Firms that hire out automation need a floor-mounted six-axis industrial robot arm to clean plastic car parts with CO2 snow before painting. The same arm must handle loads of up to 150 kg when its cleaning lance is off. Units move from plant to plant, are craned in by strange crews, get run into things, and are serviced by whoever is on shift. A unit must go back on its old spot without being taught again. When the drives are off, a fitter must be able to free one axis at a time at the robot.

The controller has its own cabinet. It supplies six three-phase motor feeds of up to 400 V, 24 V for logic and brakes, and a serial link. Liquid CO2 comes from the cell by hose, and the hose must follow the wrist through its whole range.

The maker builds machines in series. It has sheet-metal, machining, welding, painting and assembly shops, and regular suppliers of castings, forgings, mouldings, gears, drives, electronics and cable sets.

| Need | Target or limit |
|---|---|
| Volume | 400 a year |
| Payload | 150 kg, centre up to 200 mm ahead of the tool flange and 100 mm off its axis |
| Reach to wrist centre | 2.2 m |
| Speed | 80°/s on the three main axes, 100°/s on the wrist axes |
| Travel | ±150° about the upright axis; ±270° for forearm roll and tool turn |
| Tool interface | ISO 9409-1-160-11-M12 |
| CO2 | liquid, 60 bar |
| Floor space, with mounting and plugs | 1.3 x 1.1 m |
| Mass to lift, complete | 1,400 kg |
| Refitting the same unit | within 0.2 mm at the foot |
| Protection | IP54 |

---

## What the load does to each joint

The worst hold is the arm stretched out level. I set the links at 950 mm from shoulder to elbow, a 195 mm elbow offset and 955 mm to the wrist centre, with the shoulder 305 mm ahead of the upright axis. Reach is 305 + 950 + √(195² + 955²) = 2,230 mm.

The flange is 200 mm beyond the wrist centre, so the load's centre can lie √(400² + 100²) = 412 mm from it. That is 2.34 m from the shoulder: 150 x 9.81 x 2.34 = 3,440 N m. The arm's own weight adds an estimated 3,900.

| Axis | Holds, N m | Rated / peak, N m | Ratio | °/s |
|---|---|---|---|---|
| 1 swing | none on a level floor | 3,100 / 7,800 | 178 | 100 |
| 2 shoulder | 7,340 | 9,000 / 17,500 | 248 | 90 |
| 3 elbow | 3,390 | 3,700 / 9,300 | 185 | 90 |
| 4 roll | about 650 | 780 / 1,900 | 45 | 150 |
| 5 bend | about 640 | 760 / 1,800 | 103 | 120 |
| 6 turn | 150 | 410 / 1,020 | 105 | 190 |

The elbow figure is an upper bound: 2,040 for the load, and 1,350 for an estimated 98 kg of forearm at the wrist centre and 36 kg of wrist at the flange. The shoulder motor gives 43 N m x 248 x 0.85 = 9,060 N m without end. At 90°/s it turns at 15 x 248 = 3,720 rpm, just under its 3,750.

## Layout choices

| Question | Chosen | Rejected, and why |
|---|---|---|
| Carrying the shoulder moment | a 9,000 N m cycloidal reducer | A spring balancer taking half the moment on a 0.2 m crank puts 18 kN through two more pivots, and its spring must be secured before service |
| Lower arm | one-sided, bolted to the reducers' carriers | A fork needs a second, aligned bearing at each joint. Its gain is small: load and forearm, about 425 kg, stand 270 mm beside the arm's middle, and their 1,100 N m of twist make under 2 MPa in its walls |
| Driving the bend | motor lengthwise in the forearm tube's mouth | Shafts from the rear fill the tube's core and push the cables outside, where ±300° of roll winds them up |
| CO2 hose | spring reel on the arm housing | A fixed loop long enough for the far corner, about 2.2 m, hangs slack round the lance in ordinary work |

## Main axes

Axes 1 to 3 use cycloidal reducers whose own bearings carry the links. Axis 1 has a hollow one, so the harness rises through its middle inside a steel sleeve that keeps the oil out.

The lower arm is a hollow box, about 343 x 122 mm with 10 mm walls near the shoulder. There 7,340 N m makes about 10 MPa, so stiffness matters more than strength.

Hired robots hit their stops. The pins of axes 2 and 3 meet polyurethane dampers 3° past the range. Peak shoulder torque acts on a 182 mm lever: 17,500 / 0.182 = 96 kN, or about 540 MPa in the 64 mm shank; quenched and tempered, 42CrMo4 yields at 650. In a full-speed crash the pin bends and is renewed. What a blow against an obstacle does to lance, gears and reducers has to be worked out before release.

## Roll and bend with little slack

The roll motor sits beside the barrel and drives two spur stages, 14:105 and 13:78. The bend drive uses a bevel pair, 15:45, then 16:105 and 13:68. Both axes share one design of layshaft and wheel.

Each layshaft runs in an eccentric bush and an eccentric cap, joined by a hexagon rod through the shaft. With the cover shut, a spanner sets the play of the last mesh. The offset is 0.2 mm and the slots allow 30° either way, so the shaft moves 0.1 mm either way.

## Pieces

At 400 a year patterns are worth having, and the links are hollow, branched shapes. Casting suits them. It asks for draft, for core openings, some of which need covers, and for 4 mm of stock on iron faces and 3 mm on aluminium.

| Pieces | Material | Process |
|---|---|---|
| Base, frame, lower arm, arm housing, gear case, forearm tube, wrist fork, tilt housing, input cartridge | ductile iron | sand-cast, machined |
| Board bay, gear covers, hub covers, hood, other covers | aluminium A356 | sand-cast, machined |
| Pinions, wheels, layshafts, bevel shaft | 16MnCr5 | turned, hobbed, case-hardened, ground |
| Cable sleeve, trunnion, tool flange, motor plate, bevel cartridge, eccentrics | C45 | turned |
| Stop pins | 42CrMo4; S355 on axis 1 | turned |
| Input shaft | 42CrMo4 | turned |
| Floor plate | S235 | flame-cut, drilled |
| Brackets, lids, plates | S235, 5052 | laser-cut, some bent |
| Hose bracket | stainless 304 | laser-cut, bent |
| Tool plate, jaws | 6061-T6 | turned, milled |
| Lance, nozzle | stainless 304 | tube and bar, turned |
| Gaskets, membrane, cap | NBR, foam | laser-cut |
| Bevel and input shims; tube liner | brass; PA6 | laser-cut; sawn |

Motors with brakes and resolvers, reducers, the bevel pair, bearings, seals, dampers, connectors, reel and rotary unions are bought.

## Cables and hose

The harness enters at the rear of the base, rises through axis 1, passes through the lower arm and reaches a hood behind the forearm. Plug pairs there let the wrist come off with its own harness. That harness twists over 472 mm, most of it inside a smooth liner: 300° / 0.472 m = 636° a metre, which the cables' maker has yet to confirm. It is a wearing part, so it can be changed alone; a twisting test must set when. Across axis 5 it lies as a flat coil.

The reel pays out 2.25 turns at 88.5 mm radius, 1.25 m, beyond a free loop of about 1.29 m. A rotary union at the lance takes out the twist.

## Placing, building and servicing

The base stands on a floor plate over two guide sleeves and is held by eight M24 bolts. Four M20 threads in its feet take lifting eyes. The lifting pose, with the centre of mass between the eyes and the slings clear of the arm, is still to be found and marked on the base. Gauge holes in each pair of links restore the zeros.

Base, frame and reducer 1 are joined first. Reducer 2, the lower arm and motor 2 follow, then the bench-built arm housing, then the bench-built wrist. The harness is fed in from the base, plugs first, and clamps and covers close behind it. Every oil bath has a filler and a drain; for the roll gears the hood must come off first.

Six buttons in wells 9 mm deep on the board bay free the brakes singly.

## Check against the brief

| Target | Verdict |
|---|---|
| 400 a year | processes suit it; not costed |
| 150 kg at the stated centre | met at standstill on every axis, by estimated masses; hard cycles to be tested |
| Reach 2.2 m | met, 2,230 mm |
| Speeds | met by motor speed and ratio: at least 90 and 120°/s for 80 and 100 |
| Travel | met, ±170° and ±300° where ±150° and ±270° are asked |
| Tool interface | met for the eleven M12 and the 12 mm pin hole on 160 mm and the 100 mm recess; missed for the outside, 190 mm where the standard has 200. At 200 it would still clear the wrist fork in an overrun, which presses the buffers of axis 5 in by 3°: it would touch at 3.7°. But the wider rim adds 0.4 kg to what the brake of axis 5 holds, and that brake's torque has to be worked out first |
| 60 bar | lance under 20 MPa at its threaded ends, 6 x (10² + 7²) / (10² − 7²) = 18, where 304 yields at about 200; pressure test to be done. Missed for the hose: torn, it would whip until someone shut the cell's valve |
| Hose follows the wrist | 2.54 m against an estimated 2.23 m; to be tested |
| Floor space | met, 1,105 x 940 mm of 1,300 x 1,100; the plugs stay over the plate |
| 1,400 kg | met: 1,120 kg specified, about 1,210 by adding up the pieces |
| Refitting | not shown yet: 0.04 mm play in each of two seats, 0.08 in all, before bore tolerance. That, the sleeves' tolerance and the slight turn that the play allows must be added up and kept within 0.2 |
| Freeing single axes | met for axis 1 on the controller's 24 V, but the unit's own 24 V battery isn't in the model yet; missed for axes 2 to 6, where a press can drop an unpropped arm |
| 400 V, IP54 | 400 V met: motors wound for it, cables for 600 V, socket for 500 V; 24 V and the serial link have the signal socket; IP54 to be tested |

Weak spots, all still open:

- The elbow holds its worst load with less than a tenth to spare, by estimated masses. Forearm and wrist must be weighed, and lightened or given a larger drive if they exceed them.
- The brake buttons are dead without a 24 V supply, so each unit must travel with a 24 V battery of 2 Ah, fused at 2 A, that plugs into the signal socket in place of the controller's cable. That feed takes 1 A at most, 0.6 of it for a brake, so a charge lasts over an hour; it is topped up before each hire. Nothing balances the arm, so it must be propped before its brakes are freed. At a button's press the brake board must open the brakes of axes 2 to 6 only in short pulses, so that an unpropped arm sinks in steps; their length has to be worked out and tried with 150 kg. Axis 1 bears no weight on a level floor, and its brake must stay open while the button is held, so that the arm can be pushed aside.
- Axes 4 and 6 turn more than once round and have no hard stops, so the controller alone limits them. It needs a limit that holds even when the turn counts are lost, or the harness or the hose could tear.
- The lance hose rubs on the arm when wound. Programs that use the far corners need one slow run first. Worn through at 60 bar it would whip, so a rubbing test must set when it is renewed, and an excess-flow valve ahead of the cell's valve must shut off a torn hose. The hose runs empty at each stop, so the cell's valve must open slowly, or refilling would trip the other. The flow at which the excess-flow valve closes has to be worked out and tried: above the nozzle's 50 kg an hour and the refilling, and below what a torn hose lets through.
- Some of the iron castings have heavy places fed through thinner walls. The foundry should section the first ones.

The model that follows doesn't have these yet, and all of them hold up its release:

- pulsed brake buttons for axes 2 to 6, and the 24 V battery
- the excess-flow valve and a slow-opening valve in the cell, with the hose's renewal time
- the 200 mm flange, with the torque of axis 5's brake

design.py (build123d, millimetres) builds the pieces and their assembly, and ends with product, the parts list, where each made piece names the folder of its shop programs. Its other words: bodies: what moves as one, the first standing still; joins: how the copies of a body hold; joints: a tree, each at 0 in the pose drawn; holds_by: the pair that keeps a setting, or hand, or load; couples: gears, screws, belts and cables; cables: drawn only; order: each copy with the way it comes from, and how far; show: about six seconds of the product at work; stands: false if it is held, hung or bolted down; mounted: what a wall, door or bench holds; yearly: how many are made in a year; spec: the ratings, loads, sizes and flows of such a product; turn: leaves its place by turning; drives: what moves each axis; tools: tool points with their payload; unit: two parts of one bought reducer or screw; harnesses: wires and cables with their ends, holds and runs, cut to length; tolerances: datums, sizes and fits that matter, by piece. Part 1 of 6:

FILE: design.py
"""Six-axis industrial robot, 150 kg payload and 2.2 m reach, on its floor plate, with a CO2 snow lance.

Each link is drawn in the robot's own frame: X forward, Y to its left, Z up.
"""
import functools
import math
from collections import namedtuple

from build123d import *


# ---------------------------------------------------------------- kinds of size

Cut = namedtuple("Cut", "kind plane points d depth thread pitch", defaults=(0, 0))
Gear = namedtuple("Gear", "module teeth shift z0 z1 thinned", defaults=(0.03,))
Key = namedtuple("Key", "width height length sunk")
Ring = namedtuple("Ring", "bore outside width")
Pin = namedtuple("Pin", "d length sunk")
Motor = namedtuple("Motor", "side length flange corner pilot circle screw shaft reach bore kg rating")
Reducer = namedtuple("Reducer", "flange thick body spigot carrier length case_circle case_count case_screw out_circle out_count out_screw centre ratio kg name nose", defaults=(14,))

X, Y, Z = Vector(1, 0, 0), Vector(0, 1, 0), Vector(0, 0, 1)
CENTRE = [(0, 0)]
PITCH = {3: 0.5, 4: 0.7, 5: 0.8, 6: 1, 8: 1.25, 10: 1.5, 12: 1.75, 16: 2, 20: 2.5, 24: 3}
FINE = 1.5
CLEAR = {3: 3.4, 4: 4.5, 5: 5.5, 6: 6.6, 8: 9, 10: 11, 12: 13.5, 16: 17.5, 20: 21, 24: 28}
DRILL_POINT, JIG_POINT = 140, 118


def facing(origin, out, x_dir=None):
    """The plane of a face; out points away from the metal."""
    return Plane(origin, x_dir or (Y if abs(Vector(out).X) > 0.9 else X), out)


def polar(radius, angle):
    return radius * math.cos(math.radians(angle)), radius * math.sin(math.radians(angle))


def circle_of(diameter, count, start=0):
    return [polar(diameter / 2, start + k * 360 / count) for k in range(count)]


def grid(wide, high, x=0, y=0):
    return [(x + i * wide / 2, y + j * high / 2) for i, j in ((-1, -1), (1, -1), (1, 1), (-1, 1))]


def oblong(x0, x1, y0, y1, radius=0):
    return [(x0, y0, radius), (x1, y0, radius), (x1, y1, radius), (x0, y1, radius)]


def crowned(x0, x1, y0, y1, radius, parting):
    """An oblong whose two sides have draft from a parting line."""
    fall = (y1 - y0) / 2 * math.tan(math.radians(1.5))
    return [(x0 + fall, y0, radius), (x1 - fall, y0, radius), (x1, parting), (x1 - fall, y1, radius), (x0 + fall, y1, radius), (x0, parting)]


def grown(circles, by):
    return [(x, y, r + by) for x, y, r in circles]


def flipped(points):
    """The same places, seen from the other side of their plane."""
    return [(x, -y, *rest) for x, y, *rest in points]


def on_rim(circles, inset, angles):
    """Places along a rim: for each of its circles, the angles at which they stand."""
    return [(x + polar(r - inset, a)[0], y + polar(r - inset, a)[1]) for (x, y, r), turns in zip(circles, angles) for a in turns]


def drilled(plane, points, d, depth):
    return Cut("drill", plane, points, d, depth)


def reamed(plane, points, d, depth):
    return Cut("ream", plane, points, d, depth)


def sunk(plane, points, d, depth):
    """Flat-bottomed: a counterbore or a spot face."""
    return Cut("sink", plane, points, d, depth)


def spot_faces(points, d=11):
    """The seats of the screws' heads in a cast cover's flange."""
    return sunk(Plane.XY.offset(COVER_FLANGE), points, d, COVER_FLANGE - COVER_SEAT)


def dowel_slot(dowels):
    """The floor of the slot that takes a clocking dowel. It points at the first dowel or the spigot, which locates the piece."""
    return facing((*dowels[1], DOWEL_ROOM), -Z, Vector(dowels[1]) - Vector(dowels[0]))


def recessed(plane, points, d=14):
    """Room for the head of a screw that holds the piece while it is machined."""
    return Cut("jig", plane, points, d, 5)


def tapped(plane, points, d, thread, pitch=0, depth=0):
    pitch = pitch or PITCH[d]
    return Cut("tap", plane, points, d, depth or thread + 2 * pitch, thread, pitch)


def seat(plane, d, depth, at=(0, 0)):
    """A fitting bore with a lead-in."""
    return Cut("seat", plane, [at], d, depth)


def bored(plane, d, depth, at=(0, 0)):
    return Cut("bore", plane, [at], d, depth)


def zero_mark(plane, at=(0, 0)):
    """Both links of an axis have this hole. At zero, gauge pins in the two lie in one plane with the axis;
    that tells the motor's turn, and its resolver gives the rest"""
    return Cut("gauge", plane, [at], 6, 6)


def eye_thread(plane):
    """For the eye bolt that the link is lifted by"""
    return tapped(plane, CENTRE, 16, 28)


def radial(radius, angle, height):
    """The plane that touches a cylinder about Z."""
    return facing((*polar(radius, angle), height), X.rotate(Axis.Z, angle), Z)


def set_screw_hole(socket, pin, angle, wall):
    """Leads through that much wall to the middle of a stop pin's socket."""
    side = Plane(socket.plane.location * Pos(*socket.points[0]) * radial(pin.d / 2 + wall, angle, -pin.sunk / 2).location)
    return tapped(side, CENTRE, SET_SCREW[0], wall + THREAD_PAST)


def centres(a, b):
    return a.module * (a.teeth + b.teeth) / 2


def tip(gear):
    return gear.module * (gear.teeth / 2 + 1 + gear.shift)


def meshed(wheel, wheel_angle, pinion, toward):
    """The angle at which a pinion, lying in that direction from its wheel, has its teeth in the wheel's gaps."""
    return toward + 180 + 180 / pinion.teeth - (wheel_angle - toward) * wheel.teeth / pinion.teeth


# ---------------------------------------------------------------- axes

SHOULDER_OUT, SHOULDER_UP, LOWER_ARM, ELBOW_OFFSET, FOREARM, FLANGE_OUT = 305, 670, 950, 195, 955, 200
POSE = {"swing": 0, "shoulder": -31, "elbow": 40, "roll": 90, "bend": 85, "turn": -9}
RANGE = {"swing": (-170, 170), "shoulder": (-65, 140), "elbow": (-180, 70), "roll": (-300, 300), "bend": (-130, 130), "turn": (-300, 300)}

STOCK, LIGHT_STOCK = 4, 3  # machining allowance on iron and on aluminium castings
DRAFT = 2
LEAD = 0.8  # lead-in chamfer
PLAY, TIGHT, K5, N7 = 0.04, 0.03, 0.01, 0.02  # on diameter: off a spigot that slips in, of a press fit or a main bearing's journal, onto a small bearing's journal, off a bearing's seat
MILLED_PLAY = 0.1  # off a spigot whose bore is too large for the boring head
G8, SHRINK, WHEEL_SHRINK = 0.06, 0.05, 0.09  # onto a reducer's milled seat, and onto the layshaft and the tube, whose wheels are shrunk on
END_FLOAT = 0.3  # of a layshaft between its roller bearings
SNUG = 0.02  # off a ground spigot that is turned by hand, and onto the seat of a bearing that slides in
LIP_CONES = {80: (75, 5.5), 90: (85.5, 5), 100: (94.5, 6)}  # DIN 3760, by shaft: small end and length of the cone that opens a seal's lip
THREAD_PAST = 5  # of a tap beyond a through hole
DOWEL_SLOT, DOWEL_ROOM = (8, 6), 10.5  # takes up the scatter of two dowels' distance, and lets a warm aluminium cover grow on its iron case

# ---------------------------------------------------------------- bought units

# Each is wound to reach its axis's top speed on 400 V. The first torque is held without end; the power is that of S1 duty.
MOTORS = {
    "Swing": Motor(160, 260, 16, 210, 130, 185, 10, 36, 30, 22, 23, "7.5 kW at 3000 rpm, 24 N m, peak 65 N m, 14 A"),
    "Shoulder": Motor(190, 330, 19, 250, 150, 220, 12, 40, 30, 22, 39, "17 kW at 3750 rpm, 43 N m, peak 130 N m, 28 A"),
    "Elbow": Motor(160, 260, 16, 210, 130, 185, 10, 36, 30, 22, 23, "7.5 kW at 3000 rpm, 24 N m, peak 65 N m, 14 A"),
    "Roll": Motor(130, 235, 16, 168, 110, 145, 8, 30, 30, 18, 14, "3 kW at 1500 rpm, 19 N m, peak 46 N m, 6 A"),
    "Bend": Motor(100, 240, 10, 132, 80, 115, 6, 24, 20, 14, 8.5, "2.5 kW at 3000 rpm, 8 N m, peak 20 N m, 5.5 A"),
    "Turn": Motor(100, 195, 10, 132, 80, 115, 6, 24, 8, 14, 6, "1.7 kW at 3400 rpm, 4.9 N m, peak 15 N m, 3.5 A"),
}
MOTOR_PILOT, SHANK, CORD = 7, 24, 2.5  # spigot length, depth of a shank in the hollow shaft, O-ring cord
# Junction box (middle, size), the mouths of the power and the signal socket, and the way out of them.
OUTLETS = {
    "Swing": ((98, 0, -115), (44, 80, 50), (100, 20, -152), (100, -20, -152), -Z),
    "Shoulder": ((115, 0, -225), (60, 70, 112), (120, -47, -196), (120, -47, -258), -Y),
    "Elbow": ((96, 0, -150), (48, 60, 84), (100, 42, -130), (100, 42, -170), Y),
    "Roll": ((79, 0, -70), (34, 66, 50), (81, 16, -107), (81, -16, -107), -Z),
    "Bend": ((0, 0, -241), (28, 44, 6), (0, 11, -244), (0, -11, -244), -Z),
    "Turn": ((47, 0, -91), (8, 36, 36), (51, -7, -91), (51, 7, -91), X),
}
PLUGS = {"Swing": (23, 23), "Shoulder": (40, 23), "Elbow": (23, 23), "Roll": (17, 17)}  # threads of the round power and signal sockets
# Each carrier's screws hold five times the rated torque, that of an emergency stop, by friction.
# Outside diameter, torque and ratio follow the catalogue size
REDUCERS = {
    "Swing": Reducer(440, 28, 380, 15, 340, 100, 414, 16, 12, 280, 12, 16, 138, 35.6, 74, "hollow cycloidal reducer, size 320C, 3136 N m"),
    "Shoulder": Reducer(440, 40, 390, 25, 310, 171, 415, 24, 12, 250, 20, 16, 42, 248, 157, "cycloidal reducer, size 900N, 9000 N m", nose=48),
    "Elbow": Reducer(295, 30, 253, 22, 220, 98, 274, 20, 12, 180, 16, 16, 38, 185, 42, "cycloidal reducer, size 380N, 3724 N m"),
    "Turn": Reducer(159, 22, 133, 4, 112, 69, 146, 12, 6, 80, 10, 10, 26, 105, 6.3, "cycloidal reducer, size 42N, 412 N m"),
}
FACE_RINGS = {"Swing": 150, "Shoulder": 150, "Elbow": 130, "Turn": 52}  # the O-ring inside each carrier's screws
BEARINGS = {"32926": Ring(130, 180, 32), "32920": Ring(100, 140, 25), "32916": Ring(80, 110, 20), "32004": Ring(20, 42, 15), "NJ204": Ring(20, 47, 14), "61824": Ring(120, 150, 16)}
FRONT_BEARING, REAR_BEARING, TILT_BEARING, BEVEL_BEARING, LAY_BEARING, CENTRE_BEARING = BEARINGS.values()
TILT_CUP, TILT_RACE, TILT_RIB, TILT_ROLLERS = Ring(96, TILT_BEARING.outside, 16), 13, 90, (2, 15)  # the 32916's outer ring and the angle of its race; the cone's ribs, and its rollers from and to
SLEEVE_SEAL, NOSE_SEAL, HUB_SEAL, COLLAR_SEAL = Ring(100, 120, 8), Ring(150, 180, 13), Ring(80, 100, 7), Ring(90, 115, 9)
LOCK_NUT, LOCK_PITCH = Ring(85, 110, 16), 2  # KM17
CIRCLIP = Ring(19, 24, 1.2)  # DIN 471 for a shaft of 20
DAMPER, THICK_WASHER, WHEEL_WASHER, SLOT_WASHER = Ring(CLEAR[20], 56, 40), Ring(25, 48, 8), Ring(6.6, 22, 2), Ring(6.4, 12, 1.6)
STOP_SLEEVE, RUBBER_FOOT, FOOT_STUD, SET_SCREW = Ring(39, 56, 40), Ring(0, 20, 23), (6, 6), (12, 20)
BUFFER_PLATE, BUFFER_PAD, BUFFER_SCREWS = (30, 104, 4), (30, 70, 17), grid(0, 90)[1:3]
TUBE_SHIM, TILT_SHIM, SHAFT_SHIM = Ring(100.2, 120, 1), Ring(80, 100, 0.5), Ring(20, 25, 1)  # picked at assembly to set the taper bearings; DIN 988, but the last is narrower and clears its 32004's cage
COPPER_RING, END_CAP, CORE_CAP, GROMMET, VENT = Ring(14.2, 18, 1.5), Ring(0, 40, 7), Ring(0, 100, 10), Ring(11, 16, 8), Ring(25, 32, 18)
RUBBER_FIT = 0.2  # onto a rubber rim that is pressed in
KEYS = {14: Key(5, 5, 20, 3), 18: Key(6, 6, 18, 3.5), 22: Key(6, 6, 14, 3.5), 28: Key(8, 7, 18, 4), 90: Key(25, 9, 45, 6.2)}  # DIN 6885, by shaft; the tube takes the low form
OIL_PLUG, PLUG_STUD = 14, 10.5  # DIN 908, fine thread, drawn with its sealing washer
TAPER_PLUGS = {"Drain plug": (22, FINE, 10), "Small oil plug": (8, 1, 8)}  # DIN 906: thread, pitch, length
ROOT, CORES, TRUNK, BRANCH, SIGNALS, WRIST_BUNDLE, TURN_BUNDLE, HOSE = 34, 19, 28, 18, 17, 13, 10, 16  # diameters of the bundles and the hose
LINK_CABLE, THIN_CABLE, PAIR, LINK_PAIR = 6, 7, 2.8, 3
# DIN 3015 clamps by bore: screw spacing, length, height.
CLAMPS = {ROOT: (52, 71, 58), TRUNK: (40, 59, 42), CORES: (33, 50, 36)} | dict.fromkeys((BRANCH, HOSE), (26, 42, 33))
CLAMP_WIDE, TIE_MOUNT = 30, (19, 4.5)
CLIP, CLIP_REACH, CLIP_TAIL = Ring(TURN_BUNDLE, 13, 12), 12, 2  # DIN 3016: the loop, from it to the screw, and the tail's thickness
GLANDS = {BRANCH: 32, SIGNALS: 32, WRIST_BUNDLE: 25, LINK_CABLE: 20, THIN_CABLE: 25}  # thread by bore; each hole lets its cables' plugs through
ENTRY_HOLE, ENTRY_FLANGE, ENTRY_SCREWS = 60, Ring(TRUNK, 94, 6), circle_of(78, 4, 45)  # the trunk's flanged gland
SOCKET_NUT = Ring(25, 33, 5)


def clamp_screws(bore):
    return grid(0, CLAMPS[bore][0])[1:3]


# ---------------------------------------------------------------- gears

SWING_PINION, CENTRE_GEAR = Gear(3, 21, 0, 3, 29, 0.06), Gear(3, 105, 0, -50, -28, 0.06)
ROLL_PINION, BEND_PINION = Gear(1.5, 14, 0.4, 5, 25, 0.06), Gear(1.5, 16, 0.4, 147, 168, 0.06)
LAY_WHEEL, LAY_PINION = Gear(1.5, 105, -0.4, 57, 75, 0.06), Gear(3, 13, 0.4, 18, 56, 0.01)
ROLL_WHEEL, BEND_WHEEL = Gear(3, 78, -0.4, 26, 62, 0.01), Gear(3, 68, -0.4, 111, 147, 0.01)
BEVEL_PINION, BEVEL_WHEEL, BEVEL_FACE, PINION_FLOOR = Gear(2, 15, 0, 33, 68), Gear(2, 45, 0, 15, 38), 14, 43  # from the cones' apex
LAY_SEAT, BEVEL_SEAT, INPUT_SEAT, WHEEL_SEAT, WHEEL_HUB = 28, 18, 14, 90, 50
LAY_SHOULDER, LAY_RELIEF = LAY_WHEEL.z1 + 1, 40
LAY_LENGTH = LAY_SHOULDER + LAY_BEARING.width
# Each layshaft runs in an eccentric bush and an eccentric cap, which a hexagon rod through the shaft joins with their marks alike.
# With the cover shut, a spanner on the cap turns both until the last mesh has 0.02 of play, and four screws in slots clamp the cap.
# They are drawn in mid range. The slots allow 0.1 either way, which leaves the first mesh 0.05 of its 0.12 of play.
# That gives axes 4 and 5 about 2 minutes of arc.
BUSH, BUSH_FLOOR, ECCENTRIC = 56, 4, 0.2
LAY_CAP, LAY_CAP_NECK, LAY_CAP_HEXAGON = Ring(62, 92, 5), 5, (24, 6)  # spigot and flange; from the bearing to the flange; across flats and high
LAY_CAP_CIRCLE, LAY_CAP_SWING, LAY_CAP_RING = 78, 30, -1
LAY_CAP_SCREWS = circle_of(LAY_CAP_CIRCLE, 4)
ROD, ROD_LONG, ROD_SOCKET, ROD_WAY = 6, 102, (6.05, 8), 8.5


def bush_centre(layshaft):
    """Where the bushes of a layshaft sit: across the line to its wheel."""
    return tuple(Vector(layshaft) - Z.cross(Vector(layshaft)).normalized() * ECCENTRIC)[:2]


def lay_cap_cuts(layshaft, inner, outer):
    """The seat of an eccentric cap between those heights of its cover."""
    at = bush_centre(layshaft)
    face = facing((*at, outer), Z, Vector(layshaft))
    return {"cap": seat(facing((*at, inner), -Z), LAY_CAP.bore, outer - inner + 0.5), "cap mouth": seat(face, LAY_CAP.bore, 1), "cap screws": tapped(face, LAY_CAP_SCREWS, 6, 11)}


# ---------------------------------------------------------------- floor plate and base

PLATE_THICK, PLATE_EDGE = 30, 1.5
PLATE_HALF = [(372, 60, 20), (505, 75, 15), (440, 470, 20), (-420, 470, 20), (-420, 230, 30), (-560, 230, 40), (-600, 130, 40)]
PLATE_OUTLINE = PLATE_HALF + flipped(PLATE_HALF)[::-1]
FOOT_BOLTS = grid(596, 660) + grid(444, 660)
GUIDED = [FOOT_BOLTS[1], FOOT_BOLTS[3]]
GUIDE, GUIDE_SUNK = Ring(26, 36, 18), 4
PLATE_TOP = facing((0, 0, PLATE_THICK), Z)
PLATE_CUTS = {
    "anchors": drilled(PLATE_TOP, grid(780, 850), 22, PLATE_THICK + 1),
    "bolts": tapped(PLATE_TOP, FOOT_BOLTS, 24, PLATE_THICK + 6),
    "guides": [seat(PLATE_TOP, GUIDE.outside, GUIDE_SUNK, at) for at in GUIDED],
}

BASE_RADIUS, BASE_HIGH, BASE_WALL, BASE_ROOF = 336, 150, 12, 132
WELL_RADIUS, WELL_FLOOR, CARRIER_SEAT, SHELF = 200, 123, 115, 88
FOOT = [(172, 120), (300, 120), (348, 250, 60), (348, 380, 20), (172, 380, 20)]
FOOT_POCKET = [(189, 150), (290, 150), (331, 255, 50), (331, 420), (189, 420)]
FOOT_SLOPE = [(170, 146), (385, 42), (385, 170), (170, 170)]
FOOT_THICK = 34
BOX_END, BOX_HALF, BOX_HIGH = -470, 135, 122
DRAIN_ANGLE, DRAIN_LEVEL, SUMP = 255, 102, 60  # a gallery drains the swing reducer from its lowest place, beside the cable sleeve
DRAIN, DRAIN_STEP = radial(BASE_RADIUS, DRAIN_ANGLE, DRAIN_LEVEL), 112
BASE_EYES = grid(556, 556)  # the robot is lifted by four eye bolts here
RIB_ANGLES, RIB_THICK, RIB_FOOT = (0, 40, 65, 115, 140, 220, DRAIN_ANGLE, 295, 320), 12, 60
STOP_RADIUS = 305
STOP_SLOT, STOP_SUNK, STOP_SCREWS = (104, 40), 10, [(-13, 0), (13, 0)]  # the slot's flank takes the blow
STOP_BLOCK, STOP_SEAT = (52, STOP_SLOT[1] - MILLED_PLAY, 50), facing((STOP_RADIUS, 0, BASE_HIGH - STOP_SUNK), Z)
SLEEVE_FLANGE, SLEEVE_SEAT, SLEEVE_LONG, SLEEVE_RING = Ring(88, 136, 8), 3, 205, 12
BASE_UNDER, BASE_TOP, BASE_SHELF = facing((0, 0, 0), -Z), facing((0, 0, BASE_HIGH), Z), facing((0, 0, SHELF), -Z)
BOX_TOP, BOX_REAR = facing((-402, 0, BOX_HIGH + 4), Z), facing((BOX_END, 0, 58), -X)
BASE_LID, BASE_HATCH = (112, 226), (72, 186)
CONNECTOR_PLATE, CONNECTOR_WINDOW = (230, 100), (190, 76)
SHEET = 3
POWER_AT, POWER_WINDOW, POWER_SCREWS, SIGNAL_AT, SIGNAL_HOLE = (-32, 0), (82, 35), (103, 32), (62, 0), 25  # for a bulkhead housing of size 16 B
# A tongue of the connector plate carries the harness clear of the floor to the foot of axis 1, and goes in and out through the window with it
TONGUE, TONGUE_ROOT = (413, 56, 6), facing((BOX_END, -16, RUBBER_FOOT.width), Z)
BASE_CLAMPS, EARTH_PAD = [facing((x, 0, TONGUE[2]), Z) for x in (160, 395)], facing((-385, -76, 92), Z)
TONGUE_CUTS = {"clamps": [tapped(plane, clamp_screws(CORES), 6, TONGUE[2] + THREAD_PAST) for plane in BASE_CLAMPS], "foot": tapped(facing((350, 0, 0), -Z), CENTRE, FOOT_STUD[0], TONGUE[2] + THREAD_PAST)}
BASE_CUTS = {
    "carrier": seat(facing((0, 0, WELL_FLOOR), Z), REDUCERS["Swing"].carrier + G8, WELL_FLOOR - CARRIER_SEAT),
    "washers": sunk(facing((0, 0, FOOT_THICK + STOCK), Z), FOOT_BOLTS, 50, STOCK),
    "stop ring": tapped(BASE_TOP, [polar(STOP_RADIUS, a) for a in range(-165, 180, 15) if a], 10, 10),
    "stop": tapped(STOP_SEAT, STOP_SCREWS, 12, 25),
    "eye faces": sunk(facing((0, 0, FOOT_THICK + STOCK), Z), BASE_EYES, 44, STOCK),
    "eyes": tapped(facing((0, 0, FOOT_THICK), Z), BASE_EYES, 20, FOOT_THICK + THREAD_PAST),
    "drain": tapped(DRAIN, CENTRE, TAPER_PLUGS["Drain plug"][0], 15, FINE),
    "gallery": [Cut("jig", DRAIN, CENTRE, 20, DRAIN_STEP), Cut("jig", DRAIN.offset(-DRAIN_STEP), CENTRE, 12.5, BASE_RADIUS - DRAIN_STEP - SUMP + 2)],
    "sump": drilled(facing((0, 0, CARRIER_SEAT), Z), [polar(SUMP + 3, DRAIN_ANGLE)], 8, 11),
    "weep holes": drilled(radial(BASE_RADIUS + 3, 270, 8), grid(0, 80)[1:3], 10, BASE_WALL + 6),
    "zero": zero_mark(radial(BASE_RADIUS - 1, 270, 138)),
    "lid": tapped(BOX_TOP, grid(92, 206), 6, 9),
    "earth face": sunk(EARTH_PAD.offset(2), CENTRE, 26, 2),
    "earth": tapped(EARTH_PAD, CENTRE, 6, 11),
    "bolts": sunk(BASE_UNDER, FOOT_BOLTS, CLEAR[24], FOOT_THICK + STOCK + 1),
    "guides": [seat(BASE_UNDER, GUIDE.outside, GUIDE.width - GUIDE_SUNK + 0.2, at) for at in flipped(GUIDED)],
    "carrier heads": sunk(BASE_SHELF, circle_of(REDUCERS["Swing"].out_circle, 12), 28, 2),
    "carrier screws": drilled(BASE_SHELF.offset(-2), circle_of(REDUCERS["Swing"].out_circle, 12), CLEAR[16], WELL_FLOOR - SHELF),
    "sleeve flange": bored(BASE_SHELF, SLEEVE_FLANGE.outside + 2, SLEEVE_SEAT),
    "sleeve": seat(BASE_SHELF.offset(-SLEEVE_SEAT), SLEEVE_SEAL.bore, CARRIER_SEAT - SHELF - SLEEVE_SEAT + 0.5),
    "sleeve screws": tapped(BASE_SHELF.offset(-SLEEVE_SEAT), circle_of(118, 4, 45), 6, 14),
    "connector plate": tapped(BOX_REAR, grid(212, 82), 6, 9),
}

# ---------------------------------------------------------------- frame

TABLE_RADIUS, TABLE_FOOT, TABLE_TOP, DECK, CASE_SEAT = 270, 158, 290, 300, 215
CENTRE_BOSS, CENTRE_SEAT, COLLAR_BORE = 269, 283, 106  # the centre gear's upper bearing sits under the sleeve's seal
TABLE_ROOM = [(0, 150), (259, 150), (257, CASE_SEAT - 1), (251, CASE_SEAT + 5), (235, CASE_SEAT + 5), (226, CASE_SEAT - STOCK), (186, CASE_SEAT - STOCK), (186, 238), (256, 238, 8), (250, 274, 14),
              (96, 274), (87, CENTRE_BOSS), (71, CENTRE_BOSS), (71, CENTRE_SEAT - 3), (COLLAR_BORE / 2, CENTRE_SEAT - 3), (COLLAR_BORE / 2, 310), (0, 310)]
CHEEK_RADIUS, CHEEK_FAR, CHEEK_NEAR = 228, -35, 72
CHEEK = [(0, CHEEK_FAR - STOCK), (CHEEK_RADIUS - 1.5, CHEEK_FAR - STOCK), (CHEEK_RADIUS, 0), (CHEEK_RADIUS - 2, 46, 26), (138, 64, 10), (134, CHEEK_NEAR + STOCK), (0, CHEEK_NEAR + STOCK)]
CHEEK_ROOM = [(0, -50), (190.5, -50), (190.5, -7), (194.5, -3), (214, -3, 8), (213, 35, 15), (130, 48, 10), (45, 48), (42, 51), (42, 57), (68, 57), (71, 60), (71, 90), (0, 90)]
# The neck from table to cheek: at each height its five corners, from the far front round to the far rear.
NECK = {
    205: [(258, -30), (236, 128), (110, 250), (-112, 228), (112, -30)],
    295: [(348, -30), (332, 125), (130, 238), (-72, 222), (114, -30)],
    385: [(422, -30), (412, 102), (190, 168), (12, 158), (112, -30)],
    475: [(474, -30), (468, 68), (250, 94), (84, 82), (106, -30)],
    565: [(504, -30), (501, 42), (290, 52), (99, 42), (100, -30)],
    655: [(514, -30), (512, 36), (305, 42), (99, 36), (98, -30)],
}
NECK_RADII, NECK_WALL, NECK_WINDOW = (28, 34, 150, 22, 22), 12, ((265, 0, 372), 90)
NECK_PRINTS, NECK_PRINT_SIDES = oblong(25, 480, 332, 402), (8, 44)  # the neck's core passes its front and rear walls, and the mould grips it at both ends
STOP_LUG, LUG_FOOT, SWING_FACE, SHOULDER_FACE = 42, 231, 470, 274
LUG = [(-215, 0, STOP_LUG + 8), (-STOP_RADIUS, 0, STOP_LUG)]
SWING_MOTOR_ANGLE = 142.5
SWING_MOTOR_AT = polar(centres(SWING_PINION, CENTRE_GEAR), SWING_MOTOR_ANGLE)
BAY_SCREWS, BAY_PAD = grid(80, 70, -150, -110), oblong(-208, -92, -163, -57, 16)
# The stop pins sit in deep sockets at their full diameter. Each bears its drive's peak torque; in a crash at speed it bends, and is renewed
SWING_STOP_PIN, LONG_PIN, SHORT_PIN = Pin(40, 76, DECK - LUG_FOOT), Pin(64, 160, 85), Pin(42, 87, 60)
PIN_HEAD = (100, 42)  # the shoulder's pin stands outside the reducer's flange, and its head reaches in to the dampers
LONG_BOSS, SHORT_BOSS = 114, 90
BOSS_WEB, BOSS_WEB_AT = 60, polar(CHEEK_RADIUS, 218)  # joins the long boss to the cheek and the neck's rear wall
EYE_PAD = (44, 34, 3)  # long, wide, and high over the round that it stands on
CAP, CAP_THICK, CAP_RING, CAP_HOLE_AT = 142, 3, Ring(110, 142, 2), (14, -12)  # a slit rubber disc keeps splash out of the cable sleeve
SHOULDER_STOP, ELBOW_STOP, OVERRUN = 255, 169, 3  # radii of the pins, and the degrees past the range at which they meet their dampers
BRACKET_FOOT = facing((40, -140, TABLE_TOP), Z)
FRAME_UNDER, FRAME_DECK = facing((0, 0, CASE_SEAT), -Z), facing((0, 0, DECK), Z)
SWING_PAD, FRAME_LUG, COLLAR = facing((*SWING_MOTOR_AT, DECK), Z), facing((-STOP_RADIUS, 0, DECK), Z), facing((0, 0, DECK - 2), Z)
SWING_FILLER = facing((130, -175, TABLE_TOP), Z)
FRAME_FAR, FRAME_NEAR = facing((SHOULDER_OUT, CHEEK_FAR, SHOULDER_UP), -Y), facing((SHOULDER_OUT, CHEEK_NEAR, SHOULDER_UP), Y)
SHOULDER_PIN = polar(SHOULDER_STOP, 270 - sum(RANGE["shoulder"]) / 2)
ZERO_AT = {"Shoulder": (-28, 216), "Elbow": (0, -168)}  # forward and up from the axis
CHEEK_ZERO = radial(CHEEK_RADIUS, math.degrees(math.atan2(*ZERO_AT["Shoulder"][::-1])), CHEEK_FAR / 2)  # on the rim, behind the reducer's flange


def eye_seat(x, parting, crown):
    """The drafted top of an eye bolt's pad, which lies on the far side of a parting plane."""
    return Plane(facing((x, parting, crown + EYE_PAD[2]), Z.rotate(Axis.X, 1.5)).location * Pos(0, -EYE_PAD[1] / 2))


def motor_screws(name):
    return circle_of(MOTORS[name].circle, 4, 45)


def case_screws(name):
    unit = REDUCERS[name]
    if name == "Turn":  # three on each side, clear of the motor's corners
        return [polar(unit.case_circle / 2, a + b) for a in range(0, 360, 90) for b in (-20, 0, 20)]
    return circle_of(unit.case_circle, unit.case_count, 180 / unit.case_count)


def carrier_screws(name):
    return circle_of(REDUCERS[name].out_circle, REDUCERS[name].out_count)


FRAME_CUTS = {
    "swing case": seat(FRAME_UNDER, REDUCERS["Swing"].body + G8, 25),
    "swing screws": tapped(FRAME_UNDER, [(x, y) for x, y in case_screws("Swing") if math.dist((x, -y), SWING_MOTOR_AT) > tip(SWING_PINION)], 12, 20),  # none under the pinion
    "centre bearing": seat(facing((0, 0, CENTRE_BOSS), -Z), CENTRE_BEARING.outside + SNUG, CENTRE_SEAT - CENTRE_BOSS),
    "centre relief": bored(facing((0, 0, CENTRE_SEAT), -Z), CENTRE_BEARING.outside - 8, 1),
    "seal": seat(facing((0, 0, CENTRE_SEAT + 1), -Z), SLEEVE_SEAL.outside, SLEEVE_SEAL.width),
    "swing pin": bored(FRAME_LUG, SWING_STOP_PIN.d, SWING_STOP_PIN.sunk + 1),
    "cap": tapped(COLLAR, circle_of(132, 4, 45), 4, 6.5),
    "swing motor": seat(SWING_PAD, MOTORS["Swing"].pilot, MOTOR_PILOT + 1),
    "pinion": bored(SWING_PAD.offset(-MOTOR_PILOT - 1), 80, 20),
    "swing motor screws": tapped(SWING_PAD, motor_screws("Swing"), 10, 17),
    "bay": tapped(FRAME_DECK, BAY_SCREWS, 10, 17),
    "swing oil face": sunk(SWING_FILLER, CENTRE, 26, 2),
    "swing oil": tapped(SWING_FILLER.offset(-2), CENTRE, OIL_PLUG, 18, FINE),
    "bracket": tapped(BRACKET_FOOT, grid(0, 70)[1:3], 8, 12),
    "shoulder case": seat(FRAME_FAR, REDUCERS["Shoulder"].body + G8, 33),
    "shoulder screws": tapped(FRAME_FAR, case_screws("Shoulder"), 12, 23),
    "shoulder pin": seat(FRAME_FAR, LONG_PIN.d, LONG_PIN.sunk, SHOULDER_PIN),
    "shoulder motor": seat(FRAME_NEAR, MOTORS["Shoulder"].pilot, MOTOR_PILOT + 1),
    "shoulder drains": drilled(FRAME_NEAR.offset(-15), circle_of(112, 12), CLEAR[6], 10),
    "shoulder motor screws": tapped(FRAME_NEAR, motor_screws("Shoulder"), 12, 19),
    "shoulder oil": tapped(FRAME_NEAR, grid(0, 230)[1:3], OIL_PLUG, 14, FINE, 28),
    "eye": eye_thread(eye_seat(SHOULDER_OUT, 0, SHOULDER_UP + CHEEK_RADIUS)),
    "swing zero": zero_mark(radial(TABLE_RADIUS, 270, TABLE_FOOT + 12)),
    "shoulder zero": zero_mark(Plane(FRAME_FAR.location * CHEEK_ZERO.location)),
}
FRAME_CUTS |= {"swing set screw": set_screw_hole(FRAME_CUTS["swing pin"], SWING_STOP_PIN, 180, 21), "shoulder set screw": set_screw_hole(FRAME_CUTS["shoulder pin"], LONG_PIN, 180, 22)}

# ---------------------------------------------------------------- board bay behind the shoulder

BAY, BAY_TOP, BAY_FOOT, BAY_WALL, BAY_RIM, BAY_ROUND = (-530, -25, -245, 15), 625, DECK + 8, 7, 20, 45
BAY_CORNER, BAY_FLOOR, LID_THICK, GASKET = 62, DECK + 21, 4, 2
BAY_MIDDLE = ((BAY[0] + BAY[1]) / 2, (BAY[2] + BAY[3]) / 2)
BAY_RIM_FACE = facing((*BAY_MIDDLE, BAY_TOP), Z)
LID_SCREWS = grid(360, 240) + grid(0, 240)[1:3] + grid(485, 0)[:2]
BAY_NEAR = facing((0, BAY[3], BAY_TOP), Y.rotate(Axis.X, -DRAFT))  # on these walls y runs down from the rim
BAY_FRONT = facing((BAY[1], 0, BAY_TOP), X.rotate(Axis.Y, DRAFT), -Y)
BATTERY_FACE = Plane(BAY_NEAR.location * Pos(-350, 170) * Rot(0, 0, 55))
BATTERY_COVER, BATTERY_ROOM, BATTERY_DEEP, BATTERY = [(50, 0, 54), (-50, 0, 54)], [(30, 0, 48), (-30, 0, 48)], 36, (64, 36, 20)
MAIN_BOARD, MAIN_HOLES, MAIN_SEAT = (170, 120), [(x, y) for x in (-79, 0, 79) for y in (-54, 0, 54)], facing((-345, -115, BAY_FLOOR + 4), Z)
BRAKE_BOARD, BRAKE_HOLES, BRAKE_AT = (70, 160), [(x, y) for x in (-29, 29) for y in (-74, 0, 74)], (-175, 0)
PLUG_PEGS = grid(0, 7.7, 30.3, 22)[1:3]
BUTTONS, BUTTON, BOARD_THICK, STANDOFF = [(-14, 22 * k - 55) for k in range(6)], 12, 1.6, 16
GUARD, GUARD_THICK, FINGER_HOLE, MEMBRANE = (74, 164), 12, 17, 1  # rubber grips each button's barrel, and its top lies 9 down in a well that only a fingertip enters
FOAM, FOAM_LEFT, RUBBER_LEFT = 4, 0.65, 0.85  # the battery cover's gasket, and the shares of their thickness that gaskets keep
BAY_CUTS = {
    "feet": drilled(facing((0, 0, DECK), -Z), flipped(BAY_SCREWS), CLEAR[10], 23),
    "lid": tapped(BAY_RIM_FACE, LID_SCREWS, 6, 10),
    "board": tapped(MAIN_SEAT, MAIN_HOLES, 4, 9),
    "arm gland": tapped(BAY_FRONT, [(96, 52)], GLANDS[BRANCH], 14, FINE),
    "link gland": tapped(BAY_FRONT, [(80, 108)], GLANDS[LINK_CABLE], 14, FINE),
    "motor glands": tapped(BAY_NEAR, [(-146, 38), (-104, 38)], GLANDS[THIN_CABLE], 14, FINE),
    "battery cover": tapped(BATTERY_FACE, grid(176, 0)[:2], 6, 10),
    "battery lead": drilled(BATTERY_FACE, [(58, 0)], GROMMET.outside, 14),
}
BRACKET_THICK, BRACKET_X, BRACKET_FOOT_LONG = 6, 34, 56
BRACKET_WEB = [(-50, 0), (50, 0), (50, 40), (138, 105), (138, 165), (0, 285), (-50, 285)]
BRACKET_CLAMPS = [facing((BRACKET_X, 100, 140), -X, Z), facing((BRACKET_X, -34, 250), -X, -Y)]
BRACKET_CUTS = {"clamps": [tapped(plane, clamp_screws(bore), 6, BRACKET_THICK + THREAD_PAST) for plane, bore in zip(BRACKET_CLAMPS, (ROOT, TRUNK))]}

# ---------------------------------------------------------------- lower arm

ARM_INNER, ARM_PARTING, ARM_OUTER, ARM_WALL, ARM_FLOOR, CARRIER_PILOT = -200, -270, -345, 10, -233, 6
HUBS = {"Shoulder": (0, 238), "Elbow": (LOWER_ARM, 196)}  # height, radius
BEAM = [(0, -205, 205), (120, -168, 196), (240, -145, 198), (360, -157, 192), (480, -175, 172), (600, -190, 148), (720, -197, 129), (835, -190, 124), (950, -160, 140)]  # height, back, front
BEAM_SIDES, BEAM_ROUND = (-332, -210), 32
ARM_HOLE_AT, ARM_HOLE = (-8, 0, 437), 72
HUB_MOUTH, HUB_COVER, HUB_CROWN, COVER_FLANGE, COVER_WALL = 143, 166, 22, 7, 5
COVER_SEAT = 5  # what a spot face leaves of the flange
HUB_SCREWS = circle_of(310, 6)
HUB_PRINT, HUB_WEB = 92, 22  # the core passes through each hub to a print in the cope, and a sealing cap shuts the hole
SHOULDER_DAMPERS, ELBOW_DAMPERS = 208, 165  # radii
ARM_CLAMP, ARM_EARTH = facing((ARM_HOLE_AT[0], -314, ARM_HOLE_AT[2]), Y, Z), facing((0, ARM_FLOOR, -75), -Y)  # the clamp is reached through the arm's hole
ARM_FIXING = facing((69, BEAM_SIDES[1], 354), Y)


def damper_places(joint, pin_diameter, pin_radius, radius):
    """Two dampers on the lower arm, which the stop pin meets just past each end of the range."""
    (low, high), apart = RANGE[joint], (pin_diameter + DAMPER.outside) / 2
    half = (high - low) / 2 + OVERRUN + math.degrees(math.acos((pin_radius ** 2 + radius ** 2 - apart ** 2) / (2 * pin_radius * radius)))
    return [polar(radius, 90 + half), polar(radius, 90 - half)]


def hub_cuts(name, dampers):
    height, unit = HUBS[name][0], REDUCERS[name]
    inner, floor = facing((0, ARM_INNER, height), Y), facing((0, ARM_FLOOR, height), -Y)
    return {
        f"{name} carrier": seat(inner, unit.carrier + G8, CARRIER_PILOT),
        f"{name} cap": seat(inner.offset(-CARRIER_PILOT), CORE_CAP.outside, CORE_CAP.width + 1),
        f"{name} holes": drilled(inner.offset(-CARRIER_PILOT), carrier_screws(name), CLEAR[unit.out_screw], 29),
        f"{name} tooling": recessed(inner.offset(-CARRIER_PILOT), carrier_screws(name), 20),
        f"{name} dampers": tapped(inner, dampers, 20, 29),
        f"{name} heads": sunk(floor, carrier_screws(name), 26, 2),
        f"{name} cover": tapped(facing((0, ARM_OUTER, height), -Y), HUB_SCREWS, 6, 11),
        f"{name} zero": zero_mark(inner, *flipped([ZERO_AT[name]])),
    }


ARM_CUTS = hub_cuts("Shoulder", damper_places("shoulder", PIN_HEAD[0], SHOULDER_STOP, SHOULDER_DAMPERS)) | hub_cuts("Elbow", damper_places("elbow", SHORT_PIN.d, ELBOW_STOP, ELBOW_DAMPERS))
ARM_CUTS |= {
    "clamp": tapped(ARM_CLAMP, clamp_screws(TRUNK), 6, 10),
    "earth face": sunk(ARM_EARTH.offset(2), CENTRE, 26, 2),
    "earth": tapped(ARM_EARTH, CENTRE, 6, 11),
    "fixing": tapped(ARM_FIXING, CENTRE, 12, 18),
    "eye": eye_thread(eye_seat(0, ARM_PARTING, sum(HUBS["Elbow"]))),
}
HUB_COVER_CUTS = {
    "screws": drilled(facing((0, 0, 0), -Z), HUB_SCREWS, CLEAR[6], COVER_FLANGE + 1),
    "heads": spot_faces(HUB_SCREWS),
    "gland": bored(facing((0, 0, HUB_CROWN - 12), -Z), ENTRY_HOLE, 12.5),
    "gland screws": tapped(Plane.XY.offset(HUB_CROWN), ENTRY_SCREWS, 6, 12 + THREAD_PAST),
}

# ---------------------------------------------------------------- arm housing, about the forearm's line above the elbow

BARREL_RADIUS, NOSE_RADIUS, NOSE, BARREL_END, SPIGOT_END, BARREL_SPIGOT = 104, 106, 160, -170, -185, 160
BARREL = [(0, SPIGOT_END - STOCK), (84, SPIGOT_END - STOCK), (84, BARREL_END - STOCK), (BARREL_RADIUS, BARREL_END - STOCK), (BARREL_RADIUS, 70, 60), (NOSE_RADIUS, 90, 60), (NOSE_RADIUS, NOSE + STOCK, 10), (0, NOSE + STOCK)]
FRONT_SEAT, REAR_SEAT = 110, -163  # the shoulders of the tube's bearings
FRONT_ABUTMENT, REAR_ABUTMENT = 168, 131  # their bores clear the cages of the 32926 and the 32920
BARREL_ROOM = [(0, -200), (REAR_ABUTMENT / 2, -200), (REAR_ABUTMENT / 2, -157, 3), (54, -157), (54, -148, 4), (93, -140, 10), (93, 85, 10),
               (FRONT_ABUTMENT / 2, 98, 4), (FRONT_ABUTMENT / 2, FRONT_SEAT + STOCK), (86, FRONT_SEAT + STOCK), (86, 175), (0, 175)]
DRUM_RADIUS, DRUM_FAR, DRUM_NEAR, ELBOW_PAD = 194, -108, 18, 30
DRUM = [(0, DRUM_FAR - STOCK), (DRUM_RADIUS - 4, DRUM_FAR - STOCK), (DRUM_RADIUS, 0), (DRUM_RADIUS - 1, DRUM_NEAR, 14), (0, DRUM_NEAR)]
DRUM_ROOM = [(0, -125), (122, -125), (122, -76, 4), (152, -76, 4), (156, -96, 5), (180, -96, 8), (183, 6, 10), (36, 6, 3), (36, 15), (61, 15, 3), (61, 45), (0, 45)]
HOUSING_FRONT, HOUSING_REAR = facing((NOSE, 0, 0), X), facing((BARREL_END, 0, 0), -X, -Y)
HOUSING_FAR, HOUSING_NEAR = facing((0, DRUM_FAR, -ELBOW_OFFSET), -Y), facing((0, ELBOW_PAD, -ELBOW_OFFSET), Y)
TOP_PAD, HOSE_PAD, NOSE_PAD = 110, (-140, 82, -14, 66), (96, 156, -40, 40)
HOSE_FOOT, NOSE_CLAMP = facing((-50, 22, TOP_PAD), Z), facing((126, 0, TOP_PAD), Z, Y.rotate(Axis.Z, 20))
ELBOW_PIN_ANGLE = 270 + sum(RANGE["elbow"]) / 2
ELBOW_PIN = polar(ELBOW_STOP, ELBOW_PIN_ANGLE)
CASE_SCREWS, CASE_DOWEL = circle_of(184, 8, 10), [polar(92, 212.5)]
HOUSING_CUTS = {
    "elbow case": seat(HOUSING_FAR, REDUCERS["Elbow"].body + G8, 24),
    "elbow screws": tapped(HOUSING_FAR, case_screws("Elbow"), 12, 23),
    "pin": seat(HOUSING_FAR, SHORT_PIN.d, SHORT_PIN.sunk, ELBOW_PIN),
    "motor": seat(HOUSING_NEAR, MOTORS["Elbow"].pilot, MOTOR_PILOT + 1),
    "drains": drilled(HOUSING_NEAR.offset(-15), circle_of(96, 12), CLEAR[6], 10),
    "motor screws": tapped(HOUSING_NEAR, motor_screws("Elbow"), 10, 17),
    "oil faces": sunk(HOUSING_NEAR.offset(DRUM_NEAR - ELBOW_PAD), [(-150, 0), (40, 150)], 26, 1),
    "oil": tapped(HOUSING_NEAR.offset(DRUM_NEAR - ELBOW_PAD - 1), [(-150, 0), (40, 150)], OIL_PLUG, 15, FINE),
    "front bearing": seat(HOUSING_FRONT, FRONT_BEARING.outside - N7, NOSE - FRONT_SEAT),
    "rear bearing": seat(HOUSING_REAR.offset(BARREL_END - SPIGOT_END), REAR_BEARING.outside - N7, REAR_SEAT - SPIGOT_END),
    "gear case": tapped(HOUSING_REAR, CASE_SCREWS, 8, 16),
    "dowel": reamed(HOUSING_REAR, CASE_DOWEL, 6 - TIGHT, 10),
    "hose bracket": tapped(HOSE_FOOT, grid(150, 0)[:2], 8, 11),
    "clamp": tapped(NOSE_CLAMP, clamp_screws(TRUNK), 6, 11),
    "eye": eye_thread(facing((60, 46, TOP_PAD), Z)),
    "elbow zero": zero_mark(HOUSING_FAR, ZERO_AT["Elbow"]),
    "roll zero": zero_mark(facing((NOSE - 14, -NOSE_RADIUS, 0), -Y)),
}
HOUSING_CUTS["set screw"] = set_screw_hole(HOUSING_CUTS["pin"], SHORT_PIN, ELBOW_PIN_ANGLE, 22)
HOSE_SHEET, HOSE_LIP = 3, 14

HOSE_BRACKET = (180, 197, 76)  # long, from the screws to the web, high
# A spring reel behind the bracket's web pays out the hose as axes 4 to 6 wind it round the wrist, and draws it back to a stop
REEL, REEL_AT, REEL_WALL, REEL_ARBOR, REEL_SCREWS = Ring(198, 204, 80), (0, 88), 8, 30, grid(140, 50)
REEL_CORE, REEL_FLANGE, REEL_GAP = 160, 2, 1  # the drum, and the air round it
REEL_TURNS, REEL_SPARE, REEL_PITCH, REEL_WIND = 2.5, 0.25, HOSE + 0.4, (REEL_CORE + HOSE + 1) / 2  # turns on the drum, those that stay on it, and their rise and radius
REEL_UNION, REEL_INLET = (32, 30), (20, 36)  # diameter and length of the rotary union on the lid, and of its inlet to the rear
REEL_CLAMP = facing((-76, 0, REEL.width), Z)
REEL_CUTS = {"foot": tapped(facing((0, 0, 0), -Z), REEL_SCREWS, 6, REEL_WALL), "clamp": tapped(REEL_CLAMP, clamp_screws(HOSE), 6, REEL_WALL)}
# An arm of the bracket carries the hose's guide bush past the harness on the nose
GUIDE_ARM, HOSE_GUIDE = 42, facing((205, 161, 64), X)
GUIDE_BUSH, HOSE_STOP = Ring(19, 30, 5), Ring(HOSE, 30, 20)

# The roll gears' case is bolted to the barrel, so that a cutter reaches the motor's seat
# It is drawn from its front face, with Z to the rear and X to the far side.
ROLL_MOTOR_OUT, ROLL_MOTOR_ANGLE = 174, 50
ROLL_STAGES = centres(ROLL_PINION, LAY_WHEEL), centres(LAY_PINION, ROLL_WHEEL)
ROLL_LAY_ANGLE = ROLL_MOTOR_ANGLE + math.degrees(math.acos((ROLL_STAGES[1] ** 2 + ROLL_MOTOR_OUT ** 2 - ROLL_STAGES[0] ** 2) / (2 * ROLL_STAGES[1] * ROLL_MOTOR_OUT)))
ROLL_MOTOR_AT, ROLL_LAY_AT = polar(ROLL_MOTOR_OUT, ROLL_MOTOR_ANGLE), polar(ROLL_STAGES[1], ROLL_LAY_ANGLE)
ROLL_BUSH_AT = bush_centre(ROLL_LAY_AT)
GEAR_CASE = [(0, 0, 138), (*ROLL_MOTOR_AT, 86), (*ROLL_LAY_AT, 99)]
CASE_DEEP, CASE_FLOOR, RIM, LAY_FLOOR, GEAR_COVER = 85, 17, 14, 10, 22
LAY_BOSS = Ring(BUSH, 76, 4)
CASE_FRONT, CASE_INSIDE, CASE_RIM = facing((0, 0, 0), -Z), facing((0, 0, CASE_FLOOR), Z), facing((0, 0, CASE_DEEP), Z)
MOTOR_STEP, STEP_EDGE, CASE_ROOM = 11, 107, GEAR_CASE[0][2] + 4
ROLL_PAD = facing((*ROLL_MOTOR_AT, -MOTOR_STEP), -Z, X.rotate(Axis.Z, ROLL_MOTOR_ANGLE + 90))
BARREL_FACE = facing((0, 0, 0), -Z, X.rotate(Axis.Z, ROLL_MOTOR_ANGLE))
COVER_SCREWS = on_rim(GEAR_CASE, RIM / 2, [(150, 190, 250, 290, 335), (-20, 60), (90, 145)])
HOOD_SCREWS = on_rim(GEAR_CASE, RIM / 2, [(220, 312), (20,), (118,)])
COVER_DOWELS = on_rim(GEAR_CASE, RIM / 2, [(205,), (40,), ()])
GEAR_CASE_CUTS = {
    "spigot": seat(CASE_FRONT, BARREL_SPIGOT, CASE_FLOOR + 1),
    "motor": seat(ROLL_PAD, MOTORS["Roll"].pilot, MOTOR_PILOT + 1),
    "shaft": sunk(ROLL_PAD, CENTRE, 40, MOTOR_STEP + CASE_FLOOR + 1),
    "motor screws": tapped(ROLL_PAD, motor_screws("Roll"), 8, 11),
    "screws": drilled(CASE_FRONT, flipped(CASE_SCREWS), CLEAR[8], CASE_FLOOR + 1),
    "tooling": recessed(CASE_FRONT, flipped(CASE_SCREWS)),
    "heads": sunk(CASE_INSIDE, CASE_SCREWS, 15, 6),
    "lay bush": seat(CASE_INSIDE.offset(LAY_BOSS.width), BUSH, CASE_FLOOR + LAY_BOSS.width - LAY_FLOOR + BUSH_FLOOR, ROLL_BUSH_AT),
    "cover": tapped(CASE_RIM, COVER_SCREWS, 6, 12),
    "cover dowels": reamed(CASE_RIM, COVER_DOWELS, 6 - TIGHT, 10),
}
COVER_BACK, ROLL_CAP_SEAT = facing((0, 0, GEAR_COVER), Z), LAY_FLOOR + LAY_LENGTH + END_FLOAT + LAY_CAP_NECK - CASE_DEEP
GEAR_COVER_CUTS = {
    "tube": bored(CASE_FRONT, HUB_SEAL.bore + 4, GEAR_COVER + 0.5),
    "nut": bored(CASE_FRONT, LOCK_NUT.outside + 6, 6),
    "seal": seat(CASE_FRONT.offset(-6), HUB_SEAL.outside, 10),
    "cap face": bored(COVER_BACK, LAY_CAP.outside + 4, GEAR_COVER - ROLL_CAP_SEAT, ROLL_BUSH_AT),
    **lay_cap_cuts(ROLL_LAY_AT, 0, ROLL_CAP_SEAT),
    "screws": drilled(CASE_FRONT, flipped(COVER_SCREWS), CLEAR[6], GEAR_COVER - 5),
    "dowel": reamed(CASE_FRONT, flipped(COVER_DOWELS[:1]), 6, DOWEL_ROOM),
    "heads": sunk(COVER_BACK, COVER_SCREWS, 11, 7),
    "hood": tapped(COVER_BACK, HOOD_SCREWS, 6, 11),
    "plug bracket": tapped(COVER_BACK, circle_of(126, 2), 6, 13),
    "oil": tapped(COVER_BACK, [(-55, -75), (-42, 105)], OIL_PLUG, GEAR_COVER + 4, FINE),
}
HOOD = [(0, 14, 1), (30, 17, 0.96), (58, 24, 0.84), (80, 36, 0.64), (94, 56, 0.46)]  # height, step in from the rim, share of the lobes' offset
HOOD_OUTLET = facing((0, -126, 52), -Y.rotate(Axis.X, -DRAFT))
WEEP, WEEP_FLOOR = (36, 6), facing((0, -128, 0.8), -Z, Y)  # oil that passes the tail seal runs out at the foot of the hood
# Under the hood a bracket holds the wrist's harness on the roll axis, and the plug pairs at which the wrist comes off
PLUG_BACK, PLUG_FOOT, PLUG_WEB = 54, 80, [(-72, 0), (72, 0), (72, 20), (32, 74), (-32, 74), (-72, 20)]
PLUG_PAIRS, PLUG_WINDOWS = {"Bend": -14, "Turn": 14}, {"p": (46, (11, 11)), "s": (62, (20, 8))}  # across; height and size for power and signals
HOOD_CUTS = {
    "screws": drilled(CASE_FRONT, flipped(HOOD_SCREWS), CLEAR[6], COVER_FLANGE + 1),
    "heads": spot_faces(HOOD_SCREWS, 14),  # they run out at the flange's edge
    "gland": tapped(HOOD_OUTLET, CENTRE, GLANDS[BRANCH], 24, FINE),
}

# ---------------------------------------------------------------- forearm tube, along Z

TUBE_END, WRIST_JOINT, TUBE_FLANGE, WRIST_SPIGOT = -275, 495, Ring(140, 204, 22), 146
WHEEL_FACE = REAR_SEAT - REAR_BEARING.width - TUBE_SHIM.width
NUT_FACE = WHEEL_FACE - WHEEL_HUB
TUBE_SHOULDER, TUBE_COLLAR, TUBE_NECK = FRONT_SEAT + FRONT_BEARING.width, NOSE + 3, WRIST_JOINT - TUBE_FLANGE.width
TUBE_SKIN = [(86, TUBE_COLLAR), (86, 182, 4), (80, 190, 10), (78, TUBE_NECK - 6), (79, TUBE_NECK - 6)]
TAIL_CONE, LINER, LINER_SEAT = LIP_CONES[HUB_SEAL.bore], Ring(52, 58, 430), -188  # the wrist's harness twists in a smooth liner
TUBE_JOURNALS = [
    (TAIL_CONE[0] / 2, TUBE_END), (HUB_SEAL.bore / 2, TUBE_END + TAIL_CONE[1]), (HUB_SEAL.bore / 2, NUT_FACE - 18), (LOCK_NUT.bore / 2, NUT_FACE - 18, 1.5), (LOCK_NUT.bore / 2, NUT_FACE + 2),
    ((WHEEL_SEAT + WHEEL_SHRINK) / 2, NUT_FACE + 2, 0.5), ((WHEEL_SEAT + WHEEL_SHRINK) / 2, WHEEL_FACE), ((REAR_BEARING.bore + TIGHT) / 2, WHEEL_FACE, LEAD), ((REAR_BEARING.bore + TIGHT) / 2, REAR_SEAT + 10),
    (60, FRONT_SEAT - 8), ((FRONT_BEARING.bore + TIGHT) / 2, FRONT_SEAT - 3), ((FRONT_BEARING.bore + TIGHT) / 2, TUBE_SHOULDER), (NOSE_SEAL.bore / 2, TUBE_SHOULDER, 2), (NOSE_SEAL.bore / 2, TUBE_COLLAR)]
TUBE_TAIL = [((LINER.outside + MILLED_PLAY) / 2, TUBE_END, LEAD), ((LINER.outside + MILLED_PLAY) / 2, LINER_SEAT)]
TUBE_ROOM = [(39, -150, 20), (53, 146, 20), (70, 190, 20), (70, WRIST_JOINT - 7)]
TUBE_MOUTH = [(WRIST_SPIGOT / 2, WRIST_JOINT - 7), (WRIST_SPIGOT / 2, WRIST_JOINT, LEAD)]
TUBE_RIM = [(TUBE_SKIN[-1][0], TUBE_NECK), (TUBE_FLANGE.outside / 2, TUBE_NECK, 1), (TUBE_FLANGE.outside / 2, WRIST_JOINT, 1)]
TUBE_KEY = (WHEEL_SEAT, (NUT_FACE + 2 + WHEEL_FACE) / 2)
WRIST_SCREWS, WRIST_DOWEL = circle_of(180, 8, 22.5), [(90, 0)]
TUBE_CUTS = {
    "screws": drilled(facing((0, 0, WRIST_JOINT), Z), WRIST_SCREWS, CLEAR[12], TUBE_FLANGE.width + 1),
    "dowel": reamed(facing((0, 0, WRIST_JOINT), Z), WRIST_DOWEL, 6, TUBE_FLANGE.width + 1),
    "zero": zero_mark(radial(TUBE_SKIN[0][0], 180, TUBE_COLLAR + 9)),
}

# ---------------------------------------------------------------- wrist, about its centre; the gears lie toward -Y, the cables toward +Y

FORK_BACK, FORK_SPIGOT, FORK_GAP, FORK_WALL, SHIM = WRIST_JOINT - FOREARM, 5, 82, 8, 1
BEND_LAY_AT = (-centres(LAY_PINION, BEND_WHEEL), 0)
BEND_BUSH_AT = bush_centre(BEND_LAY_AT)
BEVEL_AT = (BEND_LAY_AT[0] - centres(BEND_PINION, LAY_WHEEL), 0)
GEAR_CHEEK, CABLE_CHEEK = [(0, 0, 122), (*BEVEL_AT, 82)], [(0, 0, 122), (-275, 0, 66)]
GEAR_RIM, GEAR_FLOOR, CARTRIDGE_PAD, CABLE_RIM, CABLE_FLOOR, TILT_SEAT, BEND_LAY_FLOOR = 140, 103, 101, 112, 96, 90, 92
